We build the drive and steering ends of electric pedestrian pallet trucks for one large truck manufacturer. For its 1.5 t truck we need a steerable drive wheel unit: motor, gearing, wheel and parking brake in one assembly. We need 40,000 a year. Our terms are reviewed yearly on delivery and returns, so parts must interchange without hand fitting.

The wheel carries 6,250 N; truck and load together weigh 1,750 kg. The motor is rated 750 W at 24 V. We want at least 3.5 km/h on the level fully laden, and never more than the 6 km/h allowed for pedestrian trucks. The truck must climb a 5% ramp for short spells. When power fails the brake must come on by itself and hold a 6% slope.

The truck is fixed. Two steering bearings of 70 mm bore, 40 mm long together, start 237 mm above the floor. The tiller head takes six M8 screws on a 57 mm circle. Two 10 mm² motor cables come down through the middle from a reversing controller limited to 100 A; a separate output gives the brake 24 V and 1 A. Steering is 90° each way, against fixed stops just below the bearings, 40 to 54 mm from the steering axis. A bracket needs a face 79 mm from that axis, with two M5 holes 60 mm apart.

Everything that steers must stay within a 160 mm radius, and the unit under 25 kg. It works on dirty, sometimes wet floors: IP33 for the motor, finger-safe terminals. Tyre and motor wear parts must be changed in the truck with the gears closed.

The maker has its own machining, gear cutting and assembly, and the usual suppliers of castings, forgings, pressings, sheet metal, mouldings, tube work, heat treatment, coatings and standard parts.

## Design

**What the wheel has to do**

I start at the floor. With 2% rolling resistance, the laden truck on a 5% ramp needs 1,750 × 9.81 × 0.07 = 1,200 N. Holding 6% without any help from rolling resistance takes 1,030 N. The hardest case for gears and bearings is a skidding tyre: at a friction of 0.6, 6,250 N gives 3,750 N at the tread.

The wheel's size comes from the height. The steering bearings start 237 mm up, and a deck must fit between them and the tyre. A 230 mm tyre with 3 mm of air reaches 233 mm and leaves 4 mm for the deck. At 210 mm the axle lies 105 mm up, the arch starts at radius 108, and about 14 mm of iron stands over it, 5 under the cable window. The torques are then 126 N m to climb, 108 N m to hold and 394 N m in a skid.

**Where the motor goes**

Above the wheel, the spigot and tiller head occupy the space. Outside the gearbox, the motor's shell and cap would add about 105 mm to a gearbox that already ends at 95 mm, so it would reach 200 mm against the allowed 160. So I make the motor the axle. It stands still, the wheel turns on its nose, and the motor fills one side while gears and brake fill the other. The ends come to 127.5 and 130 mm from the steering axis.

A fork with two legs would trap the tyre. One leg on the brake side lets the tyre come off over the motor. The price is bending: 6,250 N acts about 56 mm from the leg's middle, 350 N m. A plain plate 180 wide and 10 thick would see 350,000 / 3,000 = 117 MPa before any hole is cut. The gear case therefore stands on the leg as its stiffener, and the leg grows to 19 mm under the deck. The floor's reaction lies on the steering axis, so weight alone doesn't bend the spigot. A skid does: 3,750 N × 237 mm = 889 N m, or 28 MPa in a 70 mm spigot with a 33 mm bore.

**Motor and ratio**

The controller has two motor leads and must reverse, so I choose a brushed motor with permanent magnets. 750 W at 2,650 rpm is 2.7 N m at 41 A, hence about 6.5 N m at 100 A. Four ferrite arcs sit in a 130 mm steel shell with a 6 mm wall. The 95 mm armature has 90 sheets of 0.5 mm and runs with a 0.5 mm gap.

The ratio has limits on both sides. Unloaded, I estimate 3,180 rpm. At 20:1 that is 6.3 km/h, which is illegal, and peak torque at 90% efficiency is only 117 N m. At 30:1 the rated speed is 3.5 km/h with nothing left for a cold, slower motor. At 24:1 I get 4.4 km/h rated, about 5.2 unloaded, and 6.5 × 24 × 0.9 = 140 N m.

One stage would need a 3-tooth pinion on a 72-tooth ring. I use two on common 60 mm centres: 16 to 64 teeth of module 1.5, then 12 to 72 internal teeth of module 2. The motor shaft passes through the leg and drives a countershaft above it, whose pinion reaches back into a pocket in the nose and meets the ring gear inside the wheel.

That pinion overhangs its bearing. In a skid its tooth force is 66 N m / 12 mm = 5.5 kN, or 5.8 kN along the line of action. The roller bearing takes 5.8 × 51/28 = 10.6 kN before the gear adds its share; an NUP 204 stands 22 kN. A needle bearing in the cover holds the other end. The first gear is pressed on with 0.035 mm of interference. I estimate that the loosest fit slips at 70 N m, too near the 66 N m of a skid, so a key backs it up.

The brake goes on the motor shaft, where 6 N m becomes 6 × 24 = 144 N m at the wheel. A brake at the wheel would need 108 N m by itself. A bought spring-applied disc brake draws 20 W, or 0.83 A, to release.

**A tyre that comes off without the bearings**

A toothed sleeve runs on two sealed 120 × 150 × 16 bearings and keeps them, the seals and the gear teeth together. The rim is separate, held by eight M6 screws with four jacking holes, and its 135 mm eye passes the 130 mm motor. The tread is 12.5 mm of polyurethane rubber, poured and bonded on the rim. The tyre's middle lies between the bearings, 5.5 mm from one centre and 15 mm from the other, so they share the weight as 4.6 and 1.7 kN.

**Making 40,000 a year**

Carrier, nose and rim are sand-cast ductile iron: they are loaded, hollow and thick in places. The rim is turned all over, the carrier mainly at its fits. The gearbox cover and motor cap carry less and have bosses, posts and thin walls, so they are die cast in A380 with draft. The gear is forged with dishes on both sides, then hobbed and case hardened. Pinion, countershaft and the sleeve under the motor's shaft seal are cut from 16MnCr5 bar. The toothed sleeve is C45 from a rolled ring; its bearing bore is larger than the tooth roots, so a broach passes straight through. Laminations and brass brush holders are stamped. The brush plate is moulded in phenolic, the terminal housing in flame-retardant PBT. Bearings, seals, magnets, commutator, brushes and brake are bought.

**Grease, water and cables**

Grease passes from the first stage to the ring gear through two 12 mm ports in the leg. Lip seals keep it out of motor and brake, and a slinger with a drained recess catches what passes the brake-side seal. On the bare 17 mm shaft the motor's seal would trap the 28 mm pinion, so it runs on a 30 mm sleeve pressed on the shaft. A V-ring closes the 1 mm gap between toothed sleeve and leg, and a 130 mm lip seal closes the wheel's motor side.

The truck's cables come down the spigot, leave by a 23 mm wide window under the collar and enter the terminal housing on the motor's side. Two 6 mm² leads go on through a grommet in the cap. The brake has its own cable and plug.

**Order of assembly**

The armature stands in the cap with the brushes hooked back; shell and nose follow, and two long M5 bolts close the motor. The pinion is pinned on and the filled toothed sleeve slides onto the nose. The countershaft goes into the carrier, and its gear is pressed on while the pinion's end can still stand on an anvil. Motor, cover, brake, tyre and terminal housing follow.

**Check against the brief**

- Supply and 750 W: 24 V × 41 A is 984 W in, so about 234 W becomes heat. Temperature is to be tested.
- Wheel load of 6,250 N: the leg, tyre and wheel bearings are to be tested. The bearing centres are only 20.5 mm apart, so a sideways skid of 3,750 N at the floor puts 394 N m / 20.5 mm = 19.2 kN on each, besides the weight. Together that is up to 23.8 kN, against a static rating of about 28, which leaves little for shocks. Before release the bearing maker must confirm it, or the bearings must move apart. The same skid can raise the leg's 350 N m to 744 at the axle's height, so its stress with gear case and holes must be worked out.
- Speed: 4.4 km/h rated, and about 4.0 stone cold by my estimate, against 3.5; level running takes 36 N m of the rated 58; met. The 6 km/h limit holds at 24 V on the level, but down a 5% ramp the load drives the motor to about 5.9, too close for an estimate. A battery just off the charger can stand at 28 V, which would give 5.2 × 28 / 24 = 6.1 km/h, so the buyer must limit the controller's output to the motor to 24 V, or less if a downhill test calls for it. That isn't agreed yet.
- 5% ramp: 140 N m against 126 by calculation. That is 11% in hand and rests on 90% gear efficiency and the full 100 A; to be tested.
- Brake: 144 N m against 108, applied by springs, and released by 0.83 A of the 1 A given; met.
- Truck interfaces and 90° steering: bearing seat (70 mm, 40 long, from 237 up), screw circle (six M8 on 57 mm), bracket face (at 79 mm, two M5 60 apart) and stop lug (out to 54 mm, just below the bearings) are as given; met. The brake cable's reach at full lock is to be tested.
- Swept radius: 136 mm at the brake's corner and about 141 at its cable loop, until the cable leaves for the truck, against 160; met.
- Mass: I estimate 21 to 23 kg; to be weighed.
- IP33 for the motor: to be tested.
- Finger-safe terminals: the cable entries are under 12 mm wide, so a test finger stays out; met. They are open to water, and that is the housing's weak spot: it still needs rubber grommets round the cables, which aren't in the model yet.
- Service with the gears closed: met for tyre and brushes, open for the armature. The terminal housing must come off before the tyre can pass, an extra job I accept. Brushes are reached by taking off the cap. Commutator and front bearing come out with the armature once brake, slinger and cap are off: the 28.2 mm pinion slides out of mesh and through the 30 mm seal and the 31 mm eye behind it. That its teeth leave the seal's lip whole on the way is to be tested. The gear case stays screwed shut, but while the armature is out both shaft seals stand open and must be plugged against dirt, with plugs that have yet to be designed.
- Interchange: met for the gearbox cover, missed at the extremes for the motor nose. Each dowel hole may lie 0.015 mm off, so the two spacings can differ by 0.06 mm, while two round holes in the cover would give 0.04 and some covers would bind. One of the two is therefore a slot, 6.5 mm long and pointing at the other, which gives nearly 0.25 mm each way. The nose sits in the carrier by its 52 mm pilot and one dowel in a round hole. With holes held as closely as the cover's, the distances from pilot to dowel can differ by 0.03 mm, while the play gives 0.015 + 0.01 = 0.025, so a few would bind. Before release the carrier's hole for this dowel must become a slot pointing at the axle; the model below still lacks it.
- 40,000 a year: the processes suit it; line capacity is to be tested.

design.py (build123d, millimetres) builds the pieces and their assembly, and ends with product, the parts list, where each made piece names the folder of its shop programs. Its other words: bodies: what moves as one, the first standing still; joins: how the copies of a body hold; joints: a tree, each at 0 in the pose drawn; stops: copies that meet at the end of a range; couples: gears, screws, belts and cables; springs: their two ends; cables: drawn only; order: each copy with the way it comes from, and how far; show: about six seconds of the product at work; stands: false if it is held, hung or bolted down; mounted: what a wall, door or bench holds; hosted: borne by the machine named in part_of; part_of: the larger machine; carries: the load of its use; yearly: how many are made in a year; spec: the ratings, loads, sizes and flows of such a product; drives: what moves each axis; tolerances: datums, sizes and fits that matter, by piece. Part 1 of 3:

FILE: design.py
"""Horizontal drive wheel unit of a 1.5 t electric pallet truck: 24 V, 750 W, 24:1, with a spring-applied brake."""
import math

from build123d import *


# Pieces round the axle are drawn with Z along it toward the brake, X upward and Y toward the side pad.
# Names that end in _Z are stations along the axle from the tyre's middle; angles run from the top toward the pad.

# Wheel
TYRE_D, TYRE_W, TYRE_EDGE = 210, 76, 4.5
AXLE = TYRE_D / 2
RIM_D, RIM_EYE = 185, 135
RIM_BORES, RIM_STEP_Z, RIM_RECESS = (174, 177), -8, (149, 6)
BOND_GROOVE, BOND_GROOVES_Z = (3, 0.8), range(-30, 31, 12)  # key the tread to the rim
WHEEL_PCD, WHEEL_SCREWS, WHEEL_TURN = 162, 8, 70
WHEEL_SINK_D, WHEEL_SINK = 11.5, 6.5
JACK_PCD, JACK_ANGLES = 160, (60, 120, 240, 300)
BAND_D, BAND_Z = 184, (39, 50)
SLEEVE_Z, LAND_D = -27, [bore - 0.1 for bore in RIM_BORES]
LAND_LEAD = 10  # taper that rights a rim which comes on askew
WAIST_D, WAIST_Z = 160, (-9, 32)
WHEEL_BEARING, WHEEL_BEARING_Z = (120, 150, 16), (-13.5, 7)  # 61824
WHEEL_SEAT_D = WHEEL_BEARING[1] - 0.03  # N7, as the outer rings turn
RING_TEETH_Z = WHEEL_BEARING_Z[1] + WHEEL_BEARING[2]
SNAP_GROOVE_D, SNAP_T = 153, 2.5
SNAP_GROOVE_Z = (WHEEL_BEARING_Z[0] - SNAP_T - 0.1, WHEEL_BEARING_Z[0])
RING_END_Z, RING_RELIEF_D = 46, 152
V_SEAT_D, V_GROOVE_D, V_SEAT_Z = 160, 177, (43, 49)  # for a V-ring VL-160, 8 wide as fitted
V_SECTION, V_FOOT, V_LIP_PRESS = 6.5, 3.4, 0.5
SPACER_D, SPACER_BORE = WHEEL_BEARING[1] - 0.15, 142  # between the outer rings, centred by the sleeve

# Gears: module, teeth, shift, tip diameter
PRESSURE_ANGLE, BACKLASH = 20, 0.08
CENTRES = 60
PINION, GEAR = (1.5, 16, 0.4, 28.2), (1.5, 64, -0.4, 97.8)
COUNTER, RING = (2, 12, 0.35, 29.2), (2, 72, 0.35, 142)
RING_ROOT_D = 149.8
PINION_Z, PINION_HUB_D, PIN_Z, PIN_D = (60, 68, 80.5), 21, 64, 4
GEAR_Z, GEAR_WEB_Z, GEAR_RIM_D = (68.5, 80), (74, 78.5), 80
GEAR_BORE, GEAR_HUB_D, GEAR_HUB_Z = 19, 34, (67, 82.5)
GEAR_PRESS = 0.035  # H6/s6: the fit holds 110 N m (70 at its slackest), against 26 at the drive's peak and 66 when the tyre skids
GEAR_FACE_D, GEAR_RELIEF = 28, (1.2, 2.5)  # the hub's ends clear the bearing's outer ring and the cover
GEAR_KEY, GEAR_KEY_SEAT, GEAR_KEYWAY, GEAR_KEY_Z = (6, 14), 3.5, 2.8, 74.2  # DIN 6885; it backs up the fit
COUNTER_Z = (28, 92.5)
INNER_BEARING, INNER_BEARING_Z = (20, 47, 14), 53  # NUP 204, open; C0 22 kN against 11.2 when the tyre skids
OUTER_BEARING, OUTER_BEARING_Z = (12, 16, 10), 83  # HK 1210, running on the hardened journal; C0 6.2 kN against 4.2
CUP_SEAT_D = OUTER_BEARING[1] - 0.03  # R6, in light metal
CLIP_GROOVE_D, CLIP_GROOVE_W = 49.5, 1.85  # DIN 472 - 47
CLIP_Z = INNER_BEARING_Z + INNER_BEARING[2]

# Carrier: heights are above the axle
LEG_R, LEG_Z, BACK_Z, BACK_X = 90, (51, 61), 70, 61
DECK_X, DECK_BACK, DECK_FRONT, FRONT_Z, DECK_CORNER, DECK_EDGE = 123, 65, 41, -41, 17, 3
ARCH_R = 108
PAD_Y, PAD_Z, PAD_X, PAD_BLEND = 79, -33, 83, 4
PAD_HOLES_X, PAD_HOLES_Z = 114, (-18, 42)
SPIGOT_D, SPIGOT_X = 70, 172  # takes two 6014 bearings
COLLAR_D, COLLAR_X, NECK_D, NECK_FILLET = 77, (130, 132), 79, 4
SPIGOT_BORE, SPIGOT_PCD, SPIGOT_SCREWS = 33, 57, 6
WINDOW_W, WINDOW_X = 23, 114
LUG_W, LUG_Z, LUG_BLEND = 11, 54, 1.5
RIB_T, RIB_ANGLES = 7, (125, 180, 235)
CASE_R, CASE_Z = (64, 70), 76.5  # round the axle, round the countershaft
ROOM_R, ROOM_Z = (50, 55), 59
BOSS_D, BOSS_Z, BOSS_EYE = 58, 72, 36
NOSE_PCD, NOSE_ANGLES, NOSE_SINK_D, NOSE_SINK_Z = 96, (64, 120, 180, 240, 296), 15, 57.5  # the heads pass the gear
NOSE_DOWEL, NOSE_DOWEL_FIT = (32, -28), 0.02  # so much tight in the solid part of the nose, and free in the carrier
PORT_D, PORT_PCD, PORT_ANGLE = 12, 136, 40  # grease and air pass from the gear's rim to the ring gear's teeth
DRAFT, DECK_DRAFT = 3, 1
EDGE_BREAK, LEG_BREAK_X = 0.4, 70  # on the cut edges of carrier and cover; the leg's rim is broken up to this height, and as cast above it

# Cover
GASKET_T, LAND_W = 0.5, 5.5
COVER_Z, COVER_ROOM_Z = (CASE_Z + GASKET_T, 86), 81.5
BRAKE_Z, BRAKE_SEAT_D, BULGE_D, COVER_WALL = 95, 85, 42, 4.5
COVER_CIRCLES = (56.5, 62.5)
COVER_ANGLES = ((-150, -95, 95, 150), (-92, -35, 35, 92))
COVER_SPOT_D, COVER_SPOT_Z = 11, 85.5
PRY_NOTCH = (4, 9, 3.5)
NIPPLE_X = 105
RELIEF_AT = (78, -40)
COVER_SEAL, COVER_SEAL_Z, COVER_EYE = (14, 24, 7), 82.5, 19
COVER_RECESS, DRAIN, DRAIN_ANGLE = (27, 4), (5, 2), 200  # what passes the seal is flung off here and runs out under the brake
SLINGER, SLINGER_Z = (22, 1.5), 92
DOWEL_D, DOWEL_L, DOWEL_SEAT = 6, 14, 8
COVER_DOWEL_D, DOWEL_POSITION = DOWEL_D + 0.04, 0.03  # the dowels are tight in the carrier, and the cover slips over them
COVER_SLOT = 6.5  # the cover's second dowel hole is a slot toward the first, as the spacings can differ by 0.06

# Motor
MOTOR_D, SHELL_BORE, SHELL_Z = 130, 118, (-96, -22)
REGISTER_D, REGISTER_L = SHELL_BORE - 0.05, 3
NOSE_D, PILOT_D, PILOT_Z = WHEEL_BEARING[0] - 0.03, 52, 59  # g6, as the inner rings stand still
NOSE_ROOM_D, NOSE_ROOM_Z, NOSE_HUB_D = 109, (20, 28, 43), 52
NOSE_GROOVE_D = 117
SEAL_LEAD = (124.5, 4.8)  # 30 degrees up to the wheel seal's land, DIN 3760
POCKET_D, POCKET_Z = 36, 27
FRONT_BEARING, FRONT_BEARING_Z = (17, 40, 12), 38  # 6203
REAR_BEARING, REAR_BEARING_Z = (12, 32, 10), -123  # 6201; the end of the commutator's seat is its shoulder
NOSE_SEAL, NOSE_SEAL_Z, NOSE_EYE = (30, 40, 7), 52, 31  # the pinion passes through both
SEAL_SLEEVE_D = (FRONT_BEARING[0] - 0.02, 23, NOSE_SEAL[0], 27.7)  # bore (H7, a press fit), foot, land, and the end of the seal's lead
SEAL_SLEEVE_Z = (FRONT_BEARING_Z + FRONT_BEARING[2], 51.5, 57.5, 59.5)
TIE_PCD, TIE_ANGLE = 108, 36
CLOCK_PIN, CLOCK_AT, CLOCK_SEAT, CLOCK_HOLE = (2.5, 8), (-62, 0), 3.5, (2.7, 5.5)  # sets the magnets to the brushes
CAP_D, CAP_FLANGE_Z, CAP_Z, CAP_WALL = 108, -101, -124, 3
CAP_BOSS_D, CAP_BOSS_Z, FLUTE_D = 50, -127.5, 11.5
CAP_HUB_D, CAP_SEAT_Z, CAP_RELIEF = 39, -124, (25, 0.8)
WAVE_BORE = 26.5  # the wave washer bears on the outer ring only
LEAD_ANGLE, LEAD_Z, LEAD_D, LEAD_PITCH, LEAD_WINDOW = 102, -107, 5.5, 7, (17, 9)
MAGNET_T, MAGNET_L, MAGNET_ARC, POLES = 11, 50, 62, 4  # with five turns a coil, the arc sets the rated speed
POLE_ANGLE = TIE_ANGLE + 45
CORE_D, CORE_BORE, CORE_Z, SHEET_T, SHEETS = 95, 20, -73, 0.5, 90
CORE_L = SHEETS * SHEET_T
SLOTS, SLOT_R, SLOT_W, SLOT_MOUTH = 25, (29, 44.5), (3, 6.6), 2.4
VENTS, VENT_D, VENT_PCD = 5, 8, 34
INTERLOCK_D, INTERLOCK_H, INTERLOCK_PCD = 3, 0.25, 42
SHAFT_BODY_D, SHAFT_END_D, SHAFT_END_Z, KNURL = 23, 14, 118, 0.08
HUB_SEAT_D, HUB_TAPER_Z = 12, (88, 91.5)  # keyseat and grooves lie under the lip of the cover's seal, which rides up the taper
COMMUTATOR_D, COMMUTATOR_BORE, COMMUTATOR_Z, RISER_D = 40, 17, (-111, -93, -90), 48
COIL_HEAD = 17

# Brush gear, with X along a brush
PLATE_D, PLATE_EYE, PLATE_T, PLATE_Z = 89, 44, 2.5, -113
PLATE_PCD, PLATE_SCREW_ANGLE = 76, 48
JUMPER_D, JUMPER_R, CHANNEL_R, CHANNEL_WALL, PLATE_FILLET = 3.5, (25.4, 29), (23.5, 30.9), (1.5, 5.5), 1
BRUSH_W, BRUSH_H, BRUSH_L = 10, 14, 20
GUIDE_T, GUIDE_BEND, GUIDE_PLAY, GUIDE_X, GUIDE_FOOT = 0.6, 0.6, 0.2, (22, 38), 14
GUIDE_SLOT, RIVET_AT, RIVET_D = (9, 6), (34, 10), 2.5
HOLD_D, HOLD_X, HOLD_BACK = 2, 35, 2.5  # a wire hook through guide and brush holds the brush so far clear of the commutator
BASE_T, POST_AT, POST_W = 0.8, (34.5, -18), (7, 4.4)
TAG_AT, TAG_PAD_D, TAG_COLLAR, TAG_T, TAG_BARREL, TAG_ANGLE = (30, 20), 7.6, 1, 0.6, (4.8, 5), -55
SPRING_T, SPRING_W, SPRING_Z = 0.35, 5, 4.5

# Terminal housing, with Z outward from the shell's crown and X along the axle
BOX_Z, BOX_W, BOX_L = -68.5, 36, 44
BOX_FLOOR, BOX_SPLIT, BOX_WALL = 3.5, 12, 2
LID_STEP, LID_TOP, LID_CROWN, LID_EDGE = 4, 5.2, (-9, BOX_L / 2), 0.8
ENTRY_W, ENTRY_PITCH, ENTRY_TOP = 11, 17, 2.3
EAR_PITCH, EAR_D, EAR_H, EAR_BLEND = 47, 11, 7, 2
EAR_SLEEVE_D = 4.5  # a brass sleeve takes the screw's pull
LID_SCREW_PITCH = 34
STUD_D, STUD_H, LUG_T, LUG_BARREL = 10.6, 6.5, 1, (7, 15)  # leaves 6.8 over the motor's lug for the truck's, DIN 46234 5-10
SHRINK_T, SHRINK_Y = 0.5, (9, 26)
INSERT, INSERT_FLANGE, LID_POCKET = (6.4, 5), (8, 1), (10.4, 3.5)

# Brake, size 06
BRAKE_D, BRAKE_END_Z, BRAKE_PCD, BRAKE_SINK_Z = 83, 130, 72, 123
BRAKE_STACK, AIR_GAP = (3, 6, 5), 0.3  # flange, disc, plate
DISC_Z = BRAKE_Z + BRAKE_STACK[0]
BRAKE_PLATE_Z = DISC_Z + BRAKE_STACK[1]
MAGNET_BODY_Z = BRAKE_PLATE_Z + BRAKE_STACK[2] + AIR_GAP
BRAKE_ANGLE, BRAKE_CABLE_ANGLE, BRAKE_CABLE_Z, BRAKE_CABLE_D = 60, 75, 114, 7
BRAKE_COIL, BRAKE_POCKET = (36, 62, 15), (6.5, 14)
HUB_Z, HUB_KEY, HUB_KEY_SEAT, HUB_GROOVE = (96, 114), (4, 16), 2.5, (11.5, 1.1)  # DIN 6885, DIN 471 - 12
HUB_KEYWAY, HUB_NECK = 1.8, (20, 6)
HUB_KEY_Z = sum(HUB_Z) / 2

TIGHT, MOTOR_TIGHT = 0.012, 0.005  # journals: m5 under the roller bearing, k5 under the motor's C3 ball bearings

# Metric threads: pitch, clearance hole
THREADS = {3: (0.5, 3.4), 4: (0.7, 4.5), 5: (0.8, 5.5), 6: (1, 6.6), 8: (1.25, 9)}
# Tapped holes: size, depth of thread, depth of drill
SPIGOT_TAP, PAD_TAP, CASE_TAP, NOSE_TAP = (8, 16, 20), (5, 10, 13), (6, 13, 16), (8, 15.5, 18.5)
TIE_TAP, WHEEL_TAP, BRAKE_TAP, PLATE_TAP = (5, 14.5, 17), (6, 13.5, 16.5), (4, 8.5, 10.5), (3, 6.5, 8)

UP = (Align.CENTER, Align.CENTER, Align.MIN)
DOWN = (Align.CENTER, Align.CENTER, Align.MAX)


def polar(radius, angle, x=0):
    return (x + radius * math.cos(math.radians(angle)), radius * math.sin(math.radians(angle)))


def lean(height, angle):
    return height * math.tan(math.radians(angle))


def clear(size):
    return THREADS[size][1]


def tap_drill(size):
    return round(size - THREADS[size][0] + 1e-6, 1)


COVER_SCREWS = [polar(r, a, x) for r, x, angles in zip(COVER_CIRCLES, (0, CENTRES), COVER_ANGLES) for a in angles]
COVER_DOWELS = [polar(COVER_CIRCLES[1], 63, CENTRES), polar(COVER_CIRCLES[0] + 1, -135)]
NOSE_SCREWS = [polar(NOSE_PCD / 2, a) for a in NOSE_ANGLES]
PORTS = [polar(PORT_PCD / 2, side * PORT_ANGLE) for side in (-1, 1)]
TIE_BOLTS = [polar(TIE_PCD / 2, TIE_ANGLE + a) for a in (0, 180)]
BRAKE_SCREWS = [polar(BRAKE_PCD / 2, BRAKE_ANGLE + a) for a in (0, 120, 240)]
BRAKE_SPRINGS = [polar(BRAKE_PCD / 2, BRAKE_ANGLE + a + b) for a in (0, 120, 240) for b in (40, 80)]
WHEEL_HOLES = [polar(WHEEL_PCD / 2, 360 / WHEEL_SCREWS * k) for k in range(WHEEL_SCREWS)]
JACK_HOLES = [polar(JACK_PCD / 2, a) for a in JACK_ANGLES]
POLE_TURNS = [360 / POLES * k for k in range(POLES)]
INTERLOCKS = [polar(INTERLOCK_PCD / 2, 360 / VENTS * (k + 0.5)) for k in range(VENTS)]
RIVETS = [(RIVET_AT[0], side * RIVET_AT[1]) for side in (-1, 1)]
CAP_BOLTS = [polar(TIE_PCD / 2, TIE_ANGLE - LEAD_ANGLE + a) for a in (0, 180)]
CAP_POSTS = [polar(PLATE_PCD / 2, POLE_ANGLE + PLATE_SCREW_ANGLE - LEAD_ANGLE + a) for a in POLE_TURNS]
EARS = [(side * EAR_PITCH / 2, 0) for side in (-1, 1)]
STUDS = [(side * ENTRY_PITCH / 2, 0) for side in (-1, 1)]
LID_SCREWS = [(0, side * LID_SCREW_PITCH / 2) for side in (-1, 1)]


# ---------------------------------------------------------------- shared features

def at(z, points=((0, 0),)):
    return Locations(*[(x, y, z) for x, y in points])


def sink(d, depth):
    """A round hole downward from each current place."""
    Cylinder(d / 2, depth, align=DOWN, mode=Mode.SUBTRACT)


def lead_in(d, size):
    """A 45 degree chamfer at the mouth of a hole."""
    Cone(d / 2 - 0.2, d / 2 + size, size + 0.2, align=DOWN, mode=Mode.SUBTRACT)


def tapped(size, thread, drilled):
    sink(size, thread)
    sink(tap_drill(size), drilled)
    lead_in(size, 0.3)


def turned(points, mode=Mode.ADD):
    """Revolves an outline of (diameter, z) about Z."""
    with BuildSketch(Plane.XZ) as section:
        Polygon(*[(d / 2, z) for d, z in points], align=None)
    revolve(section.sketch, Axis.Z, mode=mode)


def drafted(sketch, height, angle):
    """A sketch raised by height, its sides leaning in by angle."""
    with BuildPart() as prism:
        extrude(sketch, amount=height, dir=(0, 0, 1))
        sides = prism.faces().filter_by(lambda face: abs(face.normal_at().Z) < 0.01)
        draft(sides, Plane.XY.offset(sketch.bounding_box().min.Z), angle)
    return prism.part


def repeated(edges, count, z):
    """The face inside count copies of a tooth's edges."""
    return Pos(Z=z) * Face(Wire([edge.rotate(Axis.Z, 360 / count * k) for k in range(count) for edge in edges]))


def case_outline(radii, z, grow=0.0):
    """Two circles, round the axle and the countershaft, and their tangents."""
    low, high = radii[0] + grow, radii[1] + grow
    angle = 90 + math.degrees(math.asin((high - low) / CENTRES))
    with BuildSketch(Plane.XY.offset(z)) as outline:
        with BuildLine():
            lower = ThreePointArc(polar(low, angle), (-low, 0), polar(low, -angle))
            upper = ThreePointArc(polar(high, -angle, CENTRES), (CENTRES + high, 0), polar(high, angle, CENTRES))
            Line(lower @ 1, upper @ 0)
            Line(upper @ 1, lower @ 0)
        make_face()
    return outline.sketch


def joint_outline(z):
    """The gear case at its joint, cut off level with the deck."""
    return split(case_outline(CASE_R, z), Plane.YZ.offset(DECK_X), Keep.BOTTOM, mode=Mode.PRIVATE)


def leg_outline(z, above=None):
    """The disc behind the wheel, with flanks that run up past the deck."""
    reach = math.hypot(DECK_X, DECK_BACK)
    angle = math.degrees(math.atan2(DECK_BACK, DECK_X) + math.acos(LEG_R / reach))
    x, y = polar(LEG_R, angle)
    top = (DECK_X + 0.1 * (DECK_X - x), DECK_BACK + 0.1 * (DECK_BACK - y))
    with BuildSketch(Plane.XY.offset(z)) as outline:
        with BuildLine():
            ThreePointArc((x, y), (-LEG_R, 0), (x, -y))
            Polyline((x, -y), (top[0], -top[1]), top, (x, y))
        make_face()
        if above:
            Rectangle(2 * above, 3 * LEG_R, mode=Mode.SUBTRACT)
            Rectangle(2 * LEG_R, 3 * LEG_R, align=(Align.MAX, Align.CENTER), mode=Mode.SUBTRACT)
    return outline.sketch


def leg_rim():
    """The edge of the leg's machined face, from one flank round to the other."""
    face = split(leg_outline(LEG_Z[0]), Plane.YZ.offset(LEG_BREAK_X), Keep.BOTTOM, mode=Mode.PRIVATE)
    return Wire(face.edges().sort_by(Axis.X)[:-1])


def pad_rim(carrier):
    """The square edges of the side pad: all but the one toward the facet."""
    pad = carrier.faces().filter_by(Axis.Y).sort_by(Axis.Y)[-1]
    return Wire(pad.outer_wire().edges().sort_by(Axis.Z)[:-1])


def flank(gear, inner_d, outer_d, thinning):
    """(radius, half angle) up the involute flank of a tooth."""
    module, teeth, shift, _ = gear
    pressure = math.radians(PRESSURE_ANGLE)
    base = module * teeth / 2 * math.cos(pressure)
    half = (math.pi / 2 + 2 * shift * math.tan(pressure) - thinning / module) / teeth + math.tan(pressure) - pressure
    first, last = (math.sqrt(max(d / 2 / base, 1) ** 2 - 1) for d in (inner_d, outer_d))
    rolls = [first + (last - first) * k / 5 for k in range(6)]
    return [(base * math.hypot(1, t), math.degrees(half - t + math.atan(t))) for t in rolls]


def root_d(gear):
    module, teeth, shift, _ = gear
    return module * (teeth - 2.5 + 2 * shift)


def teeth_outline(gear, z):
    """A spur gear with a tooth on +X and the hob's round roots."""
    module, teeth, _, tip = gear
    root, pitch = root_d(gear) / 2, 360 / teeth
    side = flank(gear, 2 * root + 0.7 * module, tip, BACKLASH)
    with BuildLine() as tooth:
        rise = Spline(*[polar(r, -a) for r, a in side])
        fall = Spline(*[polar(r, a) for r, a in side[::-1]])
        ThreePointArc(rise @ 1, (tip / 2, 0), fall @ 0)
        ThreePointArc(fall @ 1, polar(root, pitch / 2), polar(side[0][0], pitch - side[0][1]))
    return repeated(tooth.edges(), teeth, z)


RING_FLANK = flank(RING, RING[3], RING_ROOT_D, -BACKLASH)


def ring_outline(z):
    """The room inside the ring gear, with a tooth gap on +X."""
    pitch, side = 360 / RING[1], [RING_FLANK[k] for k in (0, 2, 5)]
    with BuildLine() as gap:
        rise = ThreePointArc(*[polar(r, -a) for r, a in side])
        fall = ThreePointArc(*[polar(r, a) for r, a in side[::-1]])
        Line(rise @ 1, fall @ 0)
        Line(fall @ 1, polar(side[0][0], pitch - side[0][1]))
    return repeated(gap.edges(), RING[1], z)


def keyseat(key, shaft_d, depth, z):
    with BuildSketch(Plane.YZ.offset(shaft_d / 2 - depth)) as seat:
        with Locations((0, z)):
            SlotOverall(key[1], key[0], rotation=90)
    extrude(seat.sketch, amount=key[0], mode=Mode.SUBTRACT)


# ---------------------------------------------------------------- carrier and cover

def carrier_body(stock=0.0):
    """Deck, pad, leg, gear case and stop lug, as they are cast; stock stands on the joint and the lug."""
    with BuildPart() as body:
        # side pad, with a facet toward the leg
        with BuildSketch(Plane.YZ.offset(PAD_X)):
            Polygon((0, PAD_Z), (PAD_Y, PAD_Z), (PAD_Y, LEG_Z[0]), (DECK_BACK - 1, BACK_Z), (0, BACK_Z), align=None)
        extrude(amount=DECK_X - PAD_X)
        fillet(body.edges().filter_by(Axis.Y).group_by(Axis.Z)[0].sort_by(Axis.X)[-1], DECK_EDGE)
        with BuildSketch(Plane.XZ):
            Polygon((PAD_X, LEG_Z[0]), (PAD_X + 1, BACK_Z), (PAD_X - 5, BACK_Z), (PAD_X - 5, PAD_Z),
                    (PAD_X + lean(LEG_Z[0] - PAD_Z, DECK_DRAFT), PAD_Z), align=None)
        extrude(amount=2 * PAD_Y, both=True, mode=Mode.SUBTRACT)
        # deck, arched over the tyre
        with BuildPart() as deck:
            with BuildSketch(Plane.YZ.offset(PAD_X + 2)) as plan:
                Polygon((-DECK_FRONT, FRONT_Z), (DECK_FRONT, FRONT_Z), (DECK_BACK, LEG_Z[0]), (-DECK_BACK, LEG_Z[0]), align=None)
                fillet(plan.vertices().group_by(Axis.Y)[0], DECK_CORNER)
                with Locations((0, PAD_Z)):
                    Rectangle(PAD_Y, LEG_Z[0] - PAD_Z, align=Align.MIN)
                fillet(plan.vertices().sort_by_distance((DECK_FRONT, PAD_Z))[0], PAD_BLEND)
            extrude(amount=DECK_X - PAD_X - 2)
            fillet(deck.edges().group_by(Axis.X)[-1].sort_by(Axis.Z)[:-1].sort_by(Axis.Y)[:-1], DECK_EDGE)
        with BuildPart(mode=Mode.SUBTRACT) as arch:
            with at(LEG_Z[0]):
                Cone(ARCH_R + lean(100, DECK_DRAFT), ARCH_R, 100, align=DOWN)
            fillet(arch.edges().group_by(Axis.Z)[-1], 3)
        # leg, thicker under the deck
        with BuildPart() as leg:
            add(drafted(leg_outline(LEG_Z[0]), LEG_Z[1] - LEG_Z[0], DRAFT))
            fillet(leg.edges().group_by(Axis.Z)[-1], 3)
        with BuildPart() as back:
            add(drafted(leg_outline(LEG_Z[0], above=BACK_X), BACK_Z - LEG_Z[0], DRAFT))
            fillet(back.edges().group_by(Axis.Z)[-1], 2)
        # gear case and its ribs
        with BuildPart() as case:
            add(drafted(case_outline(CASE_R, LEG_Z[1], lean(CASE_Z - LEG_Z[1], DRAFT)), CASE_Z + stock - LEG_Z[1], DRAFT))
            extrude(case_outline(CASE_R, LEG_Z[1], 4.5), amount=1, dir=(0, 0, -1))
            fillet(case.faces().filter_by(Axis.Z).sort_by(Axis.Z)[1].inner_wires()[0].edges(), 3)
        with BuildPart(mode=Mode.PRIVATE) as rib:
            with BuildSketch(Plane.XY.offset(LEG_Z[1] - 1)):
                with Locations((CASE_R[0] + 7, 0)):
                    Rectangle(24, RIB_T + 1)
            extrude(amount=CASE_Z - LEG_Z[1] - 1, taper=DRAFT)
            split(bisect_by=Plane((CASE_R[0], 0, CASE_Z - 3), z_dir=(0.75, 0, 1)), keep=Keep.BOTTOM)
        with Locations(*[Rot(Z=a) for a in RIB_ANGLES]):
            add(rib.part)
        split(bisect_by=Plane.YZ.offset(DECK_X), keep=Keep.BOTTOM)
        # gear room and countershaft boss
        with BuildPart(mode=Mode.SUBTRACT) as room:
            add(drafted(case_outline(ROOM_R, ROOM_Z, -lean(CASE_Z - ROOM_Z, DRAFT)), CASE_Z - ROOM_Z + 5, -DRAFT))
            fillet(room.edges().group_by(Axis.Z)[0], 3)
        with at(ROOM_Z, [(CENTRES, 0)]):
            Cone(BOSS_D / 2 + 1, BOSS_D / 2, BOSS_Z - ROOM_Z, align=UP)
        fillet(body.edges(Select.LAST).group_by(Axis.Z)[0], 2.5)
        # neck under the collar
        with BuildPart():
            with BuildSketch():
                with BuildLine():
                    foot = NECK_D / 2 + NECK_FILLET
                    blend = RadiusArc((DECK_X, foot), (DECK_X + NECK_FILLET, NECK_D / 2), NECK_FILLET)
                    Polyline(blend @ 1, (COLLAR_X[0], NECK_D / 2), (COLLAR_X[0], 0), (DECK_X - 4, 0), (DECK_X - 4, foot), blend @ 0)
                make_face()
            revolve(axis=Axis.X)
            split(bisect_by=Plane.XY.offset(FRONT_Z))
        # lug for the truck's steering stops
        with BuildPart() as lug:
            with BuildSketch(Plane.YZ.offset(DECK_X)):
                with Locations((0, LUG_Z - 10)):
                    RectangleRounded(LUG_W + 2, 22, 3)
            extrude(amount=COLLAR_X[0] + stock - DECK_X, taper=6)
            with Locations((DECK_X, 0, LUG_Z - 10)):
                Box(1, 2 * LUG_W, 28, align=(Align.MAX, Align.CENTER, Align.CENTER))
            fillet(lug.faces().filter_by(Axis.X).sort_by(Axis.X)[1].inner_wires()[0].edges(), LUG_BLEND)
    return body.part


def cable_way():
    """The window in the deck's front and the foot of the spigot's bore."""
    with BuildPart() as way:
        with BuildSketch(Plane.XY):
            with Locations(((WINDOW_X + COLLAR_X[0] - 0.5) / 2, 0)):
                RectangleRounded(COLLAR_X[0] - 0.5 - WINDOW_X, WINDOW_W, 3)
        extrude(amount=FRONT_Z - 15)
        with Locations(Plane.YZ.offset(WINDOW_X)):
            Cylinder(SPIGOT_BORE / 2, COLLAR_X[1] - WINDOW_X, align=UP)
    return way.part


def make_carrier():
    body, way, rim = carrier_body(), cable_way(), leg_rim()
    with BuildPart() as carrier:
        add(body)
        # steering spigot
        with BuildSketch():
            Polygon((COLLAR_X[0], 0), (SPIGOT_X, 0), (SPIGOT_X, SPIGOT_D / 2 - 1), (SPIGOT_X - 1, SPIGOT_D / 2), (COLLAR_X[1], SPIGOT_D / 2),
                    (COLLAR_X[1], COLLAR_D / 2 - EDGE_BREAK), (COLLAR_X[1] - EDGE_BREAK, COLLAR_D / 2), (COLLAR_X[0], COLLAR_D / 2), align=None)
        revolve(axis=Axis.X)
        # broken edges of joint, pad and leg
        chamfer(carrier.faces().sort_by(Axis.Z)[-1].outer_wire().edges(), EDGE_BREAK)
        chamfer(pad_rim(carrier).edges(), EDGE_BREAK)
        with BuildSketch(Plane(rim @ 0, x_dir=(0, 0, 1), z_dir=rim % 0)):
            RegularPolygon(EDGE_BREAK, 4)
        sweep(path=rim, mode=Mode.SUBTRACT)
        add(way, mode=Mode.SUBTRACT)
        with Locations(Plane.YZ.offset(SPIGOT_X)):
            sink(SPIGOT_BORE, SPIGOT_X - COLLAR_X[1])
            lead_in(SPIGOT_BORE, 1.5)
            with PolarLocations(SPIGOT_PCD / 2, SPIGOT_SCREWS):
                tapped(*SPIGOT_TAP)
        with Locations(*[Plane((PAD_HOLES_X, PAD_Y, z), z_dir=(0, 1, 0)) for z in PAD_HOLES_Z]):
            tapped(*PAD_TAP)
        # seat of the motor's nose
        with at(CASE_Z):
            sink(PILOT_D, CASE_Z - LEG_Z[0])
        with at(CASE_Z, NOSE_SCREWS):
            sink(NOSE_SINK_D, CASE_Z - NOSE_SINK_Z)
            sink(clear(NOSE_TAP[0]), CASE_Z - LEG_Z[0])
        with at(CASE_Z, [NOSE_DOWEL]):
            sink(DOWEL_D + NOSE_DOWEL_FIT, CASE_Z - LEG_Z[0])
        with Locations(Plane.XY.offset(LEG_Z[0]).reverse()):
            lead_in(PILOT_D, 1)
        with Locations(Pos(*NOSE_DOWEL, LEG_Z[0]) * Rot(X=180)):
            lead_in(DOWEL_D + NOSE_DOWEL_FIT, 0.7)
        # grease ports to the ring gear
        with at(CASE_Z, PORTS):
            sink(PORT_D, CASE_Z - LEG_Z[0])
        # seat of the countershaft's bearing
        with at(BOSS_Z, [(CENTRES, 0)]):
            sink(INNER_BEARING[1], BOSS_Z - INNER_BEARING_Z)
            sink(BOSS_EYE, BOSS_Z - LEG_Z[0])
            lead_in(INNER_BEARING[1], 0.5)
        with at(CLIP_Z + CLIP_GROOVE_W, [(CENTRES, 0)]):
            sink(CLIP_GROOVE_D, CLIP_GROOVE_W)
        # joint face
        with at(CASE_Z, COVER_SCREWS):
            tapped(*CASE_TAP)
        with at(CASE_Z, COVER_DOWELS):
            sink(DOWEL_D, DOWEL_SEAT)
            lead_in(DOWEL_D, 0.3)
    return carrier.part


def cover_skin(edge=0.0):
    """The cover's outside, with the brake's seat and the bulge over the countershaft; their edges are broken by edge."""
    with BuildPart() as skin:
        extrude(joint_outline(COVER_Z[0]), amount=COVER_Z[1] - COVER_Z[0], taper=2)
        fillet(skin.edges().group_by(Axis.Z)[-1], 1.5)
        for x, d in ((0, BRAKE_SEAT_D), (CENTRES, BULGE_D)):
            with BuildPart() as boss:
                with at(COVER_Z[1], [(x, 0)]):
                    Cone(d / 2 + 0.5, d / 2, BRAKE_Z - COVER_Z[1], align=UP)
                if edge:
                    chamfer(boss.edges().group_by(Axis.Z)[-1], edge)
    return skin.part


def cover_land(z):
    """The inner edge of the joint's land, round the bosses of screws and dowels."""
    with BuildSketch(Plane.XY.offset(z)) as land:
        add(case_outline(CASE_R, 0, -LAND_W))
        with Locations((CENTRES + ROOM_R[1], 0)):
            Rectangle(20, 2 * DECK_BACK, align=(Align.MIN, Align.CENTER), mode=Mode.SUBTRACT)
        with Locations(*COVER_SCREWS, *COVER_DOWELS):
            Circle(LAND_W + 0.5, mode=Mode.SUBTRACT)
    return land.sketch


def cover_room():
    """The cover's hollow, which leaves the hubs of seal and needle bearing, and bosses for the brake's screws."""
    deep = BRAKE_Z - COVER_WALL - COVER_ROOM_Z
    with BuildPart() as room:
        add(drafted(cover_land(COVER_Z[0] - 2), COVER_ROOM_Z - COVER_Z[0] + 2, 5))
        with BuildPart():
            with at(COVER_ROOM_Z):
                Cone(BRAKE_SEAT_D / 2 - COVER_WALL + 0.6, BRAKE_SEAT_D / 2 - COVER_WALL, deep, align=UP)
                Cone(COVER_SEAL[1] / 2 + 4, COVER_SEAL[1] / 2 + 4.6, deep, align=UP, mode=Mode.SUBTRACT)
            with at(COVER_ROOM_Z, BRAKE_SCREWS):
                Cone(4.5, 5.1, deep, align=UP, mode=Mode.SUBTRACT)
        with BuildPart():
            with at(COVER_ROOM_Z, [(CENTRES, 0)]):
                Cone(BULGE_D / 2 - 3, BULGE_D / 2 - 3.6, deep, align=UP)
            with at(OUTER_BEARING_Z, [(CENTRES, 0)]):
                Cone(OUTER_BEARING[1] / 2 + 4.5, OUTER_BEARING[1] / 2 + 5.1, deep, align=UP, mode=Mode.SUBTRACT)
        fillet(room.edges().group_by(Axis.Z)[-1], 1)
    return room.part


def make_gearbox_cover():
    skin, room = cover_skin(EDGE_BREAK), cover_room()
    with BuildPart() as cover:
        add(skin)
        chamfer(cover.edges().group_by(Axis.Z)[0], EDGE_BREAK)
        add(room, mode=Mode.SUBTRACT)
        with Locations((DECK_X, 0, COVER_Z[0])):
            Box(2 * PRY_NOTCH[0], PRY_NOTCH[1], PRY_NOTCH[2], align=UP, mode=Mode.SUBTRACT)
        with at(COVER_Z[1], COVER_SCREWS):
            sink(COVER_SPOT_D, COVER_Z[1] - COVER_SPOT_Z)
            sink(clear(CASE_TAP[0]), COVER_Z[1] - COVER_Z[0])
        with at(COVER_Z[1], [(NIPPLE_X, 0), RELIEF_AT]):
            sink(6, COVER_Z[1] - COVER_ROOM_Z)
        with at(BRAKE_Z, BRAKE_SCREWS):
            tapped(*BRAKE_TAP)
        # slinger's recess and its drain, dowel holes, seal and bearing seats
        with at(BRAKE_Z):
            sink(*COVER_RECESS)
            Box(BRAKE_SEAT_D / 2 + 1, *DRAIN, rotation=(0, 0, DRAIN_ANGLE), align=(Align.MIN, Align.CENTER, Align.MAX), mode=Mode.SUBTRACT)
        with Locations(*[Pos(x, y, COVER_Z[0]) * Rot(X=180) for x, y in COVER_DOWELS]):
            lead_in(COVER_DOWEL_D, 0.3)
        with at(COVER_Z[1], COVER_DOWELS[:1]):
            sink(COVER_DOWEL_D, COVER_Z[1] - COVER_Z[0])
        (x, y), slot = COVER_DOWELS
        with BuildSketch(Plane.XY.offset(COVER_Z[0])):
            with Locations(slot):
                SlotOverall(COVER_SLOT, COVER_DOWEL_D, rotation=math.degrees(math.atan2(y - slot[1], x - slot[0])))
        extrude(amount=COVER_Z[1] - COVER_Z[0], mode=Mode.SUBTRACT)
        with Locations(Pos(0, 0, COVER_ROOM_Z) * Rot(X=180)):
            sink(COVER_EYE, BRAKE_Z - COVER_ROOM_Z)
            sink(COVER_SEAL[1], COVER_SEAL_Z + COVER_SEAL[2] - COVER_ROOM_Z)
            lead_in(COVER_SEAL[1], 0.7)
        with Locations(Pos(CENTRES, 0, OUTER_BEARING_Z) * Rot(X=180)):
            sink(CUP_SEAT_D, OUTER_BEARING[2])
            lead_in(CUP_SEAT_D, 0.5)
    return cover.part


def make_cover_gasket():
    with BuildPart() as gasket:
        with BuildSketch():
            add(joint_outline(0))
            add(case_outline(ROOM_R, 0), mode=Mode.SUBTRACT)
            with Locations(*COVER_SCREWS, *COVER_DOWELS):
                Circle(clear(CASE_TAP[0]) / 2, mode=Mode.SUBTRACT)
        extrude(amount=GASKET_T)
    return gasket.part


# ---------------------------------------------------------------- wheel

def bond_grooves(mode):
    with BuildSketch(Plane.XZ) as grooves:
        with Locations(*[(RIM_D / 2, z) for z in BOND_GROOVES_Z]):
            Rectangle(*BOND_GROOVE[::-1], align=(Align.MAX, Align.CENTER))
    revolve(grooves.sketch, Axis.Z, mode=mode)


def make_tyre():
    with BuildPart() as tyre:
        with BuildSketch(Plane.XZ) as section:
            with Locations(((TYRE_D + RIM_D) / 4, 0)):
                Rectangle((TYRE_D - RIM_D) / 2, TYRE_W)
            fillet(section.vertices().group_by(Axis.X)[-1], TYRE_EDGE)
        revolve(axis=Axis.Z)
        bond_grooves(Mode.ADD)
    return tyre.part


def rim_inside():
    """(diameter, z) from the open end to the eye: two seats, the face that the screws draw up, and a recess."""
    (small, large), back, recess = RIM_BORES, TYRE_W / 2, SLEEVE_Z - RIM_RECESS[1]
    return [(large + 2, back), (large, back - 1), (large, RIM_STEP_Z + 2.5), (small, RIM_STEP_Z), (small, SLEEVE_Z),
            (RIM_RECESS[0], SLEEVE_Z), (RIM_RECESS[0] - 4, recess), (RIM_EYE, recess)]


def make_rim():
    face, back = -TYRE_W / 2, TYRE_W / 2
    with BuildPart() as rim:
        turned([(RIM_EYE + 3, face), (RIM_D, face), (RIM_D, back), *rim_inside(), (RIM_EYE, face + 1.5)])
        bond_grooves(Mode.SUBTRACT)
        with Locations(*[Pos(x, y, face) * Rot(X=180) for x, y in WHEEL_HOLES]):
            sink(WHEEL_SINK_D, WHEEL_SINK)
            sink(clear(WHEEL_TAP[0]), SLEEVE_Z - face)
            lead_in(WHEEL_SINK_D, 0.5)
        with Locations(*[Pos(x, y, face) * Rot(X=180) for x, y in JACK_HOLES]):
            sink(WHEEL_TAP[0], SLEEVE_Z - face)
            lead_in(WHEEL_TAP[0], 0.3)
    return rim.part


def sleeve_outside():
    """(diameter, z) from the rim's end to the leg's: two lands for the rim, a waist, and the band that shows."""
    rises = [lean((land - WAIST_D) / 2, 50) for land in LAND_D]
    return [(LAND_D[0] - 2, SLEEVE_Z), (LAND_D[0], SLEEVE_Z + LAND_LEAD), (LAND_D[0], WAIST_Z[0]), (WAIST_D, WAIST_Z[0] + rises[0]),
            (WAIST_D, WAIST_Z[1] - rises[1]), (LAND_D[1], WAIST_Z[1]), (LAND_D[1], BAND_Z[0]), (BAND_D, BAND_Z[0]),
            (BAND_D, BAND_Z[1] - 0.5), (BAND_D - 1, BAND_Z[1])]


def sleeve_mouth():
    """(diameter, z) from the band's end in to the teeth, before the V-ring's groove is cut."""
    return [(V_GROOVE_D + 1, BAND_Z[1]), (V_GROOVE_D, BAND_Z[1] - 0.5), (V_GROOVE_D, V_SEAT_Z[1]), (RING_RELIEF_D, V_SEAT_Z[1]), (RING_RELIEF_D, RING_END_Z)]


def make_toothed_sleeve():
    bore, (outer, inner), (floor, top) = WHEEL_SEAT_D, SNAP_GROOVE_Z, V_SEAT_Z
    with BuildPart() as sleeve:
        # teeth, bearing bore, and the grooves of snap ring and V-ring
        turned([*sleeve_outside(), *sleeve_mouth(), (RING[3] - 1, RING_END_Z), (RING[3] - 1, RING_TEETH_Z), (bore, RING_TEETH_Z), (bore, inner),
                (SNAP_GROOVE_D, inner), (SNAP_GROOVE_D, outer), (bore, outer), (bore, SLEEVE_Z + 1), (bore + 1.2, SLEEVE_Z)])
        turned([(V_SEAT_D - 1, top), (V_SEAT_D, top - 0.5), (V_SEAT_D, floor), (V_GROOVE_D, floor), (V_GROOVE_D, top)], Mode.SUBTRACT)
        extrude(ring_outline(RING_TEETH_Z), amount=RING_END_Z - RING_TEETH_Z, dir=(0, 0, 1), mode=Mode.SUBTRACT)
        with Locations(*[Pos(x, y, SLEEVE_Z) * Rot(X=180) for x, y in WHEEL_HOLES]):
            tapped(*WHEEL_TAP)
    return sleeve.part


SPACER_L = WHEEL_BEARING_Z[1] - WHEEL_BEARING_Z[0] - WHEEL_BEARING[2]


def make_bearing_spacer():
    with BuildPart() as spacer:
        Cylinder(SPACER_D / 2, SPACER_L, align=UP)
        Cylinder(SPACER_BORE / 2, SPACER_L, align=UP, mode=Mode.SUBTRACT)
        chamfer(spacer.edges().filter_by(GeomType.CIRCLE), 0.3)
    return spacer.part


# ---------------------------------------------------------------- gears

def make_motor_pinion():
    start, teeth, end = PINION_Z
    with BuildPart() as pinion:
        extrude(teeth_outline(PINION, teeth), amount=end - teeth, dir=(0, 0, 1))
        with at(start):
            Cylinder(PINION_HUB_D / 2, teeth - start, align=UP)
        with at(end):
            sink(SHAFT_END_D, end - start)
            lead_in(SHAFT_END_D, 0.5)
        with Locations(Pos(0, 0, start) * Rot(X=180)):
            lead_in(SHAFT_END_D, 0.5)
        with Locations(Plane.YZ.offset(PINION_HUB_D / 2).shift_origin((PINION_HUB_D / 2, 0, PIN_Z))):
            sink(PIN_D, PINION_HUB_D)
    return pinion.part


def gear_dish(side):
    """The section of the forged dish between hub and rim, on the side -1 or 1."""
    floor, mouth = GEAR_WEB_Z[side > 0], GEAR_HUB_Z[side > 0] + side * 3
    inner, outer, spread = GEAR_HUB_D / 2 + 1, GEAR_RIM_D / 2 - 1, lean(abs(mouth - floor), 10)
    with BuildSketch(Plane.XZ) as dish:
        Polygon((inner - spread, mouth), (inner, floor), (outer, floor), (outer + spread, mouth), align=None)
        fillet(dish.vertices().group_by(Axis.Y)[-(side < 0)], 2.5)
    return dish.sketch


def gear_hub_end(side):
    """(diameter, z) of the relief on the hub's end, on the side -1 or 1."""
    end = side > 0
    return [(GEAR_FACE_D, GEAR_HUB_Z[end]), (GEAR_HUB_D + 2, GEAR_HUB_Z[end] - side * GEAR_RELIEF[end])]


def make_gear():
    with BuildPart() as gear:
        extrude(teeth_outline(GEAR, GEAR_Z[0]), amount=GEAR_Z[1] - GEAR_Z[0], dir=(0, 0, 1))
        turned([(0, GEAR_HUB_Z[0]), *gear_hub_end(-1), *gear_hub_end(1)[::-1], (0, GEAR_HUB_Z[1])])
        for side in (-1, 1):
            revolve(gear_dish(side), Axis.Z, mode=Mode.SUBTRACT)
        with at(GEAR_HUB_Z[1]):
            sink(GEAR_BORE, GEAR_HUB_Z[1] - GEAR_HUB_Z[0])
            Box(GEAR_BORE / 2 + GEAR_KEYWAY, GEAR_KEY[0], GEAR_HUB_Z[1] - GEAR_HUB_Z[0], align=(Align.MIN, Align.CENTER, Align.MAX), mode=Mode.SUBTRACT)
        with Locations(Pos(0, 0, GEAR_HUB_Z[0]) * Rot(X=180)):
            lead_in(GEAR_BORE, 0.5)
    return gear.part


GEAR_SEAT_D = GEAR_BORE + GEAR_PRESS


def countershaft_steps():
    """(diameter, z) from the pinion's shoulder to the outer end."""
    journal, end, seat_end = INNER_BEARING[0] + TIGHT, OUTER_BEARING[0] - 0.01, GEAR_HUB_Z[1] - 0.2
    return [(journal, INNER_BEARING_Z), (journal, CLIP_Z - 1.2), (GEAR_SEAT_D, CLIP_Z - 0.2), (GEAR_SEAT_D, seat_end - 0.8),
            (GEAR_SEAT_D - 0.6, seat_end), (end, seat_end), (end, COUNTER_Z[1] - 0.8), (end - 1, COUNTER_Z[1])]


def make_countershaft():
    with BuildPart() as shaft:
        extrude(teeth_outline(COUNTER, COUNTER_Z[0]), amount=INNER_BEARING_Z - COUNTER_Z[0], dir=(0, 0, 1))
        turned([(0, INNER_BEARING_Z), *countershaft_steps(), (0, COUNTER_Z[1])])
        keyseat(GEAR_KEY, GEAR_BORE, GEAR_KEY_SEAT, GEAR_KEY_Z)
    return shaft.part


# ---------------------------------------------------------------- motor

def nose_room():
    """The cast hollow of the nose: it leaves bosses for the bolts, a wall behind the pinion's pocket, and the bearing's hub."""
    mouth = SHELL_Z[1] - REGISTER_L - 5
    with BuildPart() as room:
        with at(mouth):
            Cone(NOSE_ROOM_D / 2, NOSE_ROOM_D / 2 - lean(NOSE_ROOM_Z[2] - mouth, 1.5), NOSE_ROOM_Z[2] - mouth, align=UP)
        fillet(room.edges().group_by(Axis.Z)[-1], 3)
        with at(mouth, TIE_BOLTS):
            Cone(6.5, 8.5, NOSE_ROOM_Z[2] - mouth, align=UP, mode=Mode.SUBTRACT)
        with BuildSketch(Plane.XZ):
            Polygon((37, NOSE_ROOM_Z[0]), (60, NOSE_ROOM_Z[0]), (60, 50), (11, 50), (13, NOSE_ROOM_Z[1]), (36, NOSE_ROOM_Z[1]), align=None)
        extrude(amount=NOSE_D, both=True, mode=Mode.SUBTRACT)
        with at(NOSE_ROOM_Z[1]):
            Cone(NOSE_HUB_D / 2, NOSE_HUB_D / 2 + 1, 20, align=UP, mode=Mode.SUBTRACT)
        with at(NOSE_ROOM_Z[1], NOSE_SCREWS[1:-1]):
            Cone(8, 9, 20, align=UP, mode=Mode.SUBTRACT)
    return room.part


def nose_outside():
    """(diameter, z) from the shell's register to the pilot."""
    end, shoulder, face = SHELL_Z[1] - REGISTER_L, WHEEL_BEARING_Z[0], LEG_Z[0]
    return [(REGISTER_D - 1, end), (REGISTER_D, end + 0.5), (REGISTER_D, SHELL_Z[1]), (MOTOR_D, SHELL_Z[1]), (MOTOR_D, shoulder - SEAL_LEAD[1]),
            (SEAL_LEAD[0], shoulder), (NOSE_D, shoulder), (NOSE_D, face - 1), (NOSE_D - 2, face), (PILOT_D - 0.03, face),
            (PILOT_D - 0.03, PILOT_Z - 1), (PILOT_D - 2, PILOT_Z)]


def make_motor_nose():
    end, room = SHELL_Z[1] - REGISTER_L, nose_room()
    with BuildPart() as nose:
        turned([(0, end), *nose_outside(), (0, PILOT_Z)])
        add(room, mode=Mode.SUBTRACT)
        groove = RING_TEETH_Z, RING_TEETH_Z + SNAP_T + 0.1
        turned([(NOSE_GROOVE_D, groove[0]), (MOTOR_D, groove[0]), (MOTOR_D, groove[1]), (NOSE_GROOVE_D, groove[1])], Mode.SUBTRACT)
        with Locations(Pos(0, 0, NOSE_ROOM_Z[1]) * Rot(X=180)):
            sink(FRONT_BEARING[1], FRONT_BEARING_Z + FRONT_BEARING[2] - NOSE_ROOM_Z[1])
            lead_in(FRONT_BEARING[1], 1)
        with at(PILOT_Z):
            sink(NOSE_EYE, PILOT_Z - FRONT_BEARING_Z)
            sink(NOSE_SEAL[1], PILOT_Z - NOSE_SEAL_Z)
            lead_in(NOSE_SEAL[1], 0.7)
        with at(LEG_Z[0], [(CENTRES, 0)]):
            sink(POCKET_D, LEG_Z[0] - POCKET_Z)
        with at(LEG_Z[0], NOSE_SCREWS):
            tapped(*NOSE_TAP)
        with at(LEG_Z[0], [NOSE_DOWEL]):
            sink(DOWEL_D - NOSE_DOWEL_FIT, DOWEL_SEAT)
            lead_in(DOWEL_D, 0.3)
        with Locations(*[Pos(x, y, end) * Rot(X=180) for x, y in TIE_BOLTS]):
            tapped(*TIE_TAP)
        with Locations(Pos(*CLOCK_AT, SHELL_Z[1]) * Rot(X=180)):
            sink(CLOCK_PIN[0], CLOCK_SEAT)
    return nose.part


def make_motor_shell():
    rear, front = SHELL_Z
    with BuildPart() as shell:
        with at(rear):
            Cylinder(MOTOR_D / 2, front - rear, align=UP)
            Cylinder(SHELL_BORE / 2, front - rear, align=UP, mode=Mode.SUBTRACT)
        chamfer(shell.edges().filter_by(GeomType.CIRCLE), 0.4)
        with Locations(*[Plane((0, MOTOR_D / 2, BOX_Z + x), z_dir=(0, 1, 0)) for x, _ in EARS]):
            sink(3, 10)
        with at(front, [CLOCK_AT]):
            sink(*CLOCK_HOLE)
    return shell.part


CAP_FLOOR_Z, CAP_MOUTH_Z = CAP_Z + CAP_WALL, SHELL_Z[0] + REGISTER_L

def cap_skin():
    """The cap's outside below its flange, with the flutes for the tie bolts. The lead window is on +X."""
    depth = CAP_FLANGE_Z - CAP_Z
    with BuildPart() as skin:
        with at(CAP_Z):
            Cone(CAP_D / 2 - lean(depth, 1.5), CAP_D / 2, depth, align=UP)
        with at(CAP_FLANGE_Z):
            Cylinder(MOTOR_D / 2 - 2, 1, align=UP)
        fillet(skin.faces().filter_by(Axis.Z).sort_by(Axis.Z)[1].inner_wires()[0].edges(), 0.8)
        with at(CAP_Z, CAP_BOLTS):
            Cone(FLUTE_D / 2 + lean(depth, 2), FLUTE_D / 2, depth, align=UP, mode=Mode.SUBTRACT)
        fillet(skin.edges().group_by(Axis.Z)[0].filter_by(lambda e: e.radius > FLUTE_D), 1.2)
        with at(CAP_BOSS_Z):
            Cone(CAP_BOSS_D / 2 - 0.3, CAP_BOSS_D / 2, CAP_Z - CAP_BOSS_Z, align=UP)
        fillet(skin.edges().filter_by(GeomType.CIRCLE).filter_by(lambda e: abs(e.radius - CAP_BOSS_D / 2) < 0.5), 0.8)
    return skin.part


def cap_room():
    """The cap's hollow, which leaves the bearing's hub and four posts for the brush plate."""
    depth = CAP_MOUTH_Z + 2 - CAP_FLOOR_Z
    with BuildPart() as room:
        with at(CAP_FLOOR_Z):
            Cone(CAP_D / 2 - CAP_WALL - 1, CAP_D / 2 - CAP_WALL - 1 + lean(depth, 2), depth, align=UP)
        fillet(room.edges().group_by(Axis.Z)[0], 1.5)
        with at(CAP_FLOOR_Z, CAP_BOLTS):
            Cone(FLUTE_D / 2 + CAP_WALL + 0.2, FLUTE_D / 2 + CAP_WALL + 0.2 - lean(depth, 2), depth, align=UP, mode=Mode.SUBTRACT)
        with at(CAP_FLOOR_Z):
            Cone(CAP_HUB_D / 2 + 0.5, CAP_HUB_D / 2, PLATE_Z - CAP_FLOOR_Z, align=UP, mode=Mode.SUBTRACT)
        with at(CAP_FLOOR_Z, CAP_POSTS):
            Cone(4, 3.5, PLATE_Z - CAP_FLOOR_Z, align=UP, mode=Mode.SUBTRACT)
    return room.part


def lead_window(grow=0.0):
    with BuildSketch(Plane.YZ.offset(CAP_D / 2 - CAP_WALL - 3)) as window:
        with Locations((0, LEAD_Z)):
            SlotOverall(LEAD_WINDOW[0] + 2 * grow, LEAD_WINDOW[1] + 2 * grow)
    return window.sketch


def make_motor_cap():
    skin, room = cap_skin(), cap_room()
    with BuildPart() as cap:
        turned([(0, CAP_FLANGE_Z), (MOTOR_D - 1.6, CAP_FLANGE_Z), (MOTOR_D, CAP_FLANGE_Z + 0.8), (MOTOR_D, SHELL_Z[0]), (REGISTER_D, SHELL_Z[0]),
                (REGISTER_D, CAP_MOUTH_Z - 0.5), (REGISTER_D - 1, CAP_MOUTH_Z), (0, CAP_MOUTH_Z)])
        add(skin)
        add(room, mode=Mode.SUBTRACT)
        extrude(lead_window(), amount=9, taper=-2, mode=Mode.SUBTRACT)
        with at(CAP_MOUTH_Z, CAP_BOLTS):
            sink(clear(TIE_TAP[0]), CAP_MOUTH_Z - CAP_FLANGE_Z)
        # bearing seat and the brush plate's screws
        with at(PLATE_Z):
            sink(REAR_BEARING[1], PLATE_Z - CAP_SEAT_Z)
            sink(CAP_RELIEF[0], PLATE_Z - CAP_SEAT_Z + CAP_RELIEF[1])
            lead_in(REAR_BEARING[1], 0.5)
        with at(PLATE_Z, CAP_POSTS):
            tapped(*PLATE_TAP)
    return cap.part


def shaft_steps():
    """(diameter, z) from the commutator's end to the brake's."""
    rear, front, core_end = REAR_BEARING[0] + MOTOR_TIGHT, FRONT_BEARING[0] + MOTOR_TIGHT, CORE_Z + CORE_L
    shoulder, seat, end, hub = REAR_BEARING_Z + REAR_BEARING[2], COMMUTATOR_BORE + 0.05, SHAFT_END_D - 0.01, HUB_SEAT_D - 0.01
    return [(rear - 1.4, REAR_BEARING_Z), (rear, REAR_BEARING_Z + 0.7), (rear, shoulder), (seat - 0.6, shoulder), (seat, shoulder + 0.5),
            (seat, COMMUTATOR_Z[2]), (CORE_BORE - 0.5, COMMUTATOR_Z[2]), (CORE_BORE - 0.5, CORE_Z - 2), (CORE_BORE + KNURL, CORE_Z - 0.5),
            (CORE_BORE + KNURL, core_end), (SHAFT_BODY_D, core_end), (SHAFT_BODY_D, FRONT_BEARING_Z), (front, FRONT_BEARING_Z),
            (front, PINION_Z[0] - 1.5), (front - 1, PINION_Z[0]), (end, PINION_Z[0]), (end, HUB_TAPER_Z[0]), (hub, HUB_TAPER_Z[1]),
            (hub, SHAFT_END_Z - 1), (hub - 1.2, SHAFT_END_Z)]


HUB_GROOVES_Z = (HUB_Z[0] - HUB_GROOVE[1], HUB_Z[1])


def make_motor_shaft():
    with BuildPart() as shaft:
        turned([(0, REAR_BEARING_Z), *shaft_steps(), (0, SHAFT_END_Z)])
        for z in HUB_GROOVES_Z:
            turned([(HUB_GROOVE[0], z), (SHAFT_BODY_D, z), (SHAFT_BODY_D, z + HUB_GROOVE[1]), (HUB_GROOVE[0], z + HUB_GROOVE[1])], Mode.SUBTRACT)
        keyseat(HUB_KEY, HUB_SEAT_D, HUB_KEY_SEAT, HUB_KEY_Z)
        with Locations(Plane((SHAFT_END_D / 2, 0, PIN_Z), z_dir=(1, 0, 0))):
            sink(PIN_D, SHAFT_END_D)
    return shaft.part


def make_seal_sleeve():
    """The nose seal runs on it, wide enough for the pinion to pass the lip; its foot touches only the bearing's inner ring."""
    (bore, foot, land, lead), (start, shoulder, taper, end) = SEAL_SLEEVE_D, SEAL_SLEEVE_Z
    with BuildPart() as sleeve:
        turned([(bore + 0.8, start), (foot, start), (foot, shoulder), (land, shoulder), (land, taper), (lead, end), (bore, end), (bore, start + 0.4)])
    return sleeve.part


def slot_corners(inset=0.0):
    """A winding slot on +X, without its mouth."""
    (inner, outer), (narrow, wide) = SLOT_R, SLOT_W
    upper = [(inner + inset, narrow / 2 - inset), (outer - inset, wide / 2 - inset)]
    return [(x, -y) for x, y in upper] + upper[::-1]


def slot_outline():
    with BuildSketch() as slot:
        Polygon(*slot_corners(), align=None)
        fillet(slot.vertices(), 1)
        with Locations((SLOT_R[1] + 1, 0)):
            Rectangle(6, SLOT_MOUTH)
    return slot.sketch


def make_lamination():
    slot = slot_outline()
    with BuildPart() as sheet:
        with BuildSketch():
            Circle(CORE_D / 2)
            Circle(CORE_BORE / 2, mode=Mode.SUBTRACT)
            with PolarLocations(0, SLOTS):
                add(slot, mode=Mode.SUBTRACT)
            with PolarLocations(VENT_PCD / 2, VENTS):
                Circle(VENT_D / 2, mode=Mode.SUBTRACT)
        extrude(amount=SHEET_T)
        # half-sheared pegs, which the die drives into the pits of the next sheet
        with at(SHEET_T, INTERLOCKS):
            Cylinder(INTERLOCK_D / 2, INTERLOCK_H, align=UP)
        with at(INTERLOCK_H, INTERLOCKS):
            sink(INTERLOCK_D, INTERLOCK_H)
    return sheet.part


def make_brush_plate():
    (inner, outer), (wall, deep) = CHANNEL_R, CHANNEL_WALL
    with BuildPart() as plate:
        Cone(PLATE_D / 2, PLATE_D / 2 - 0.05, PLATE_T, align=UP)
        Cone(PLATE_EYE / 2, PLATE_EYE / 2 + 0.05, PLATE_T, align=UP, mode=Mode.SUBTRACT)
        # a channel for the jumpers, which the cap's floor closes; its inner wall is flush with the eye
        taper = lean(deep, 1)
        for r in (PLATE_EYE / 2, outer):
            turned([(2 * r, 0), (2 * (r + wall), 0), (2 * (r + wall - taper), -deep), (2 * (r + taper), -deep)])
        fillet(plate.edges().filter_by(GeomType.CIRCLE).group_by(Axis.Z)[1].sort_by(SortBy.RADIUS)[1:-1], PLATE_FILLET)
        with PolarLocations(0, POLES):
            with at(PLATE_T, [polar(PLATE_PCD / 2, PLATE_SCREW_ANGLE)]):
                sink(clear(PLATE_TAP[0]), PLATE_T)
            with at(PLATE_T, RIVETS):
                sink(RIVET_D + 0.1, PLATE_T)
            with at(PLATE_T, [TAG_AT]):
                sink(3 + BASE_T + 0.4, PLATE_T)
        # the jumpers dive through these windows, and pass behind the other pole's holder
        with BuildSketch(Plane.XY.offset(PLATE_T)) as windows:
            Circle(outer - 0.1)
            Circle(inner + 0.1, mode=Mode.SUBTRACT)
            with PolarLocations(0, 2, angular_range=180):
                Rectangle(PLATE_D, 2 * GUIDE_FOOT - 3, mode=Mode.SUBTRACT)
            fillet(windows.vertices(), PLATE_FILLET)
        extrude(amount=-PLATE_T - PLATE_FILLET, mode=Mode.SUBTRACT)
    return plate.part


def base_outline():
    """The flat part of the brush's base, with the pad for its pigtail."""
    with BuildSketch() as outline:
        with Locations((sum(GUIDE_X) / 2, 0)):
            Rectangle(GUIDE_X[1] - GUIDE_X[0], 2 * GUIDE_FOOT)
        with Locations((TAG_AT[0], TAG_AT[1] / 2)):
            SlotCenterToCenter(TAG_AT[1], TAG_PAD_D, rotation=90)
    return outline.sketch


def post_outline():
    """The spring's post above its bend, as (x, height): the spring rests on its shoulders."""
    shoulder, top = BASE_T + SPRING_Z, BASE_T + SPRING_Z + SPRING_W + 0.5
    half = [(POST_W[0] / 2, 2 * BASE_T), (POST_W[0] / 2, shoulder), (POST_W[1] / 2, shoulder), (POST_W[1] / 2, top)]
    return [(POST_AT[0] + x, z) for x, z in half] + [(POST_AT[0] - x, z) for x, z in half[::-1]]


POST_ROOT_Y = POST_AT[1] + 1.5 * BASE_T
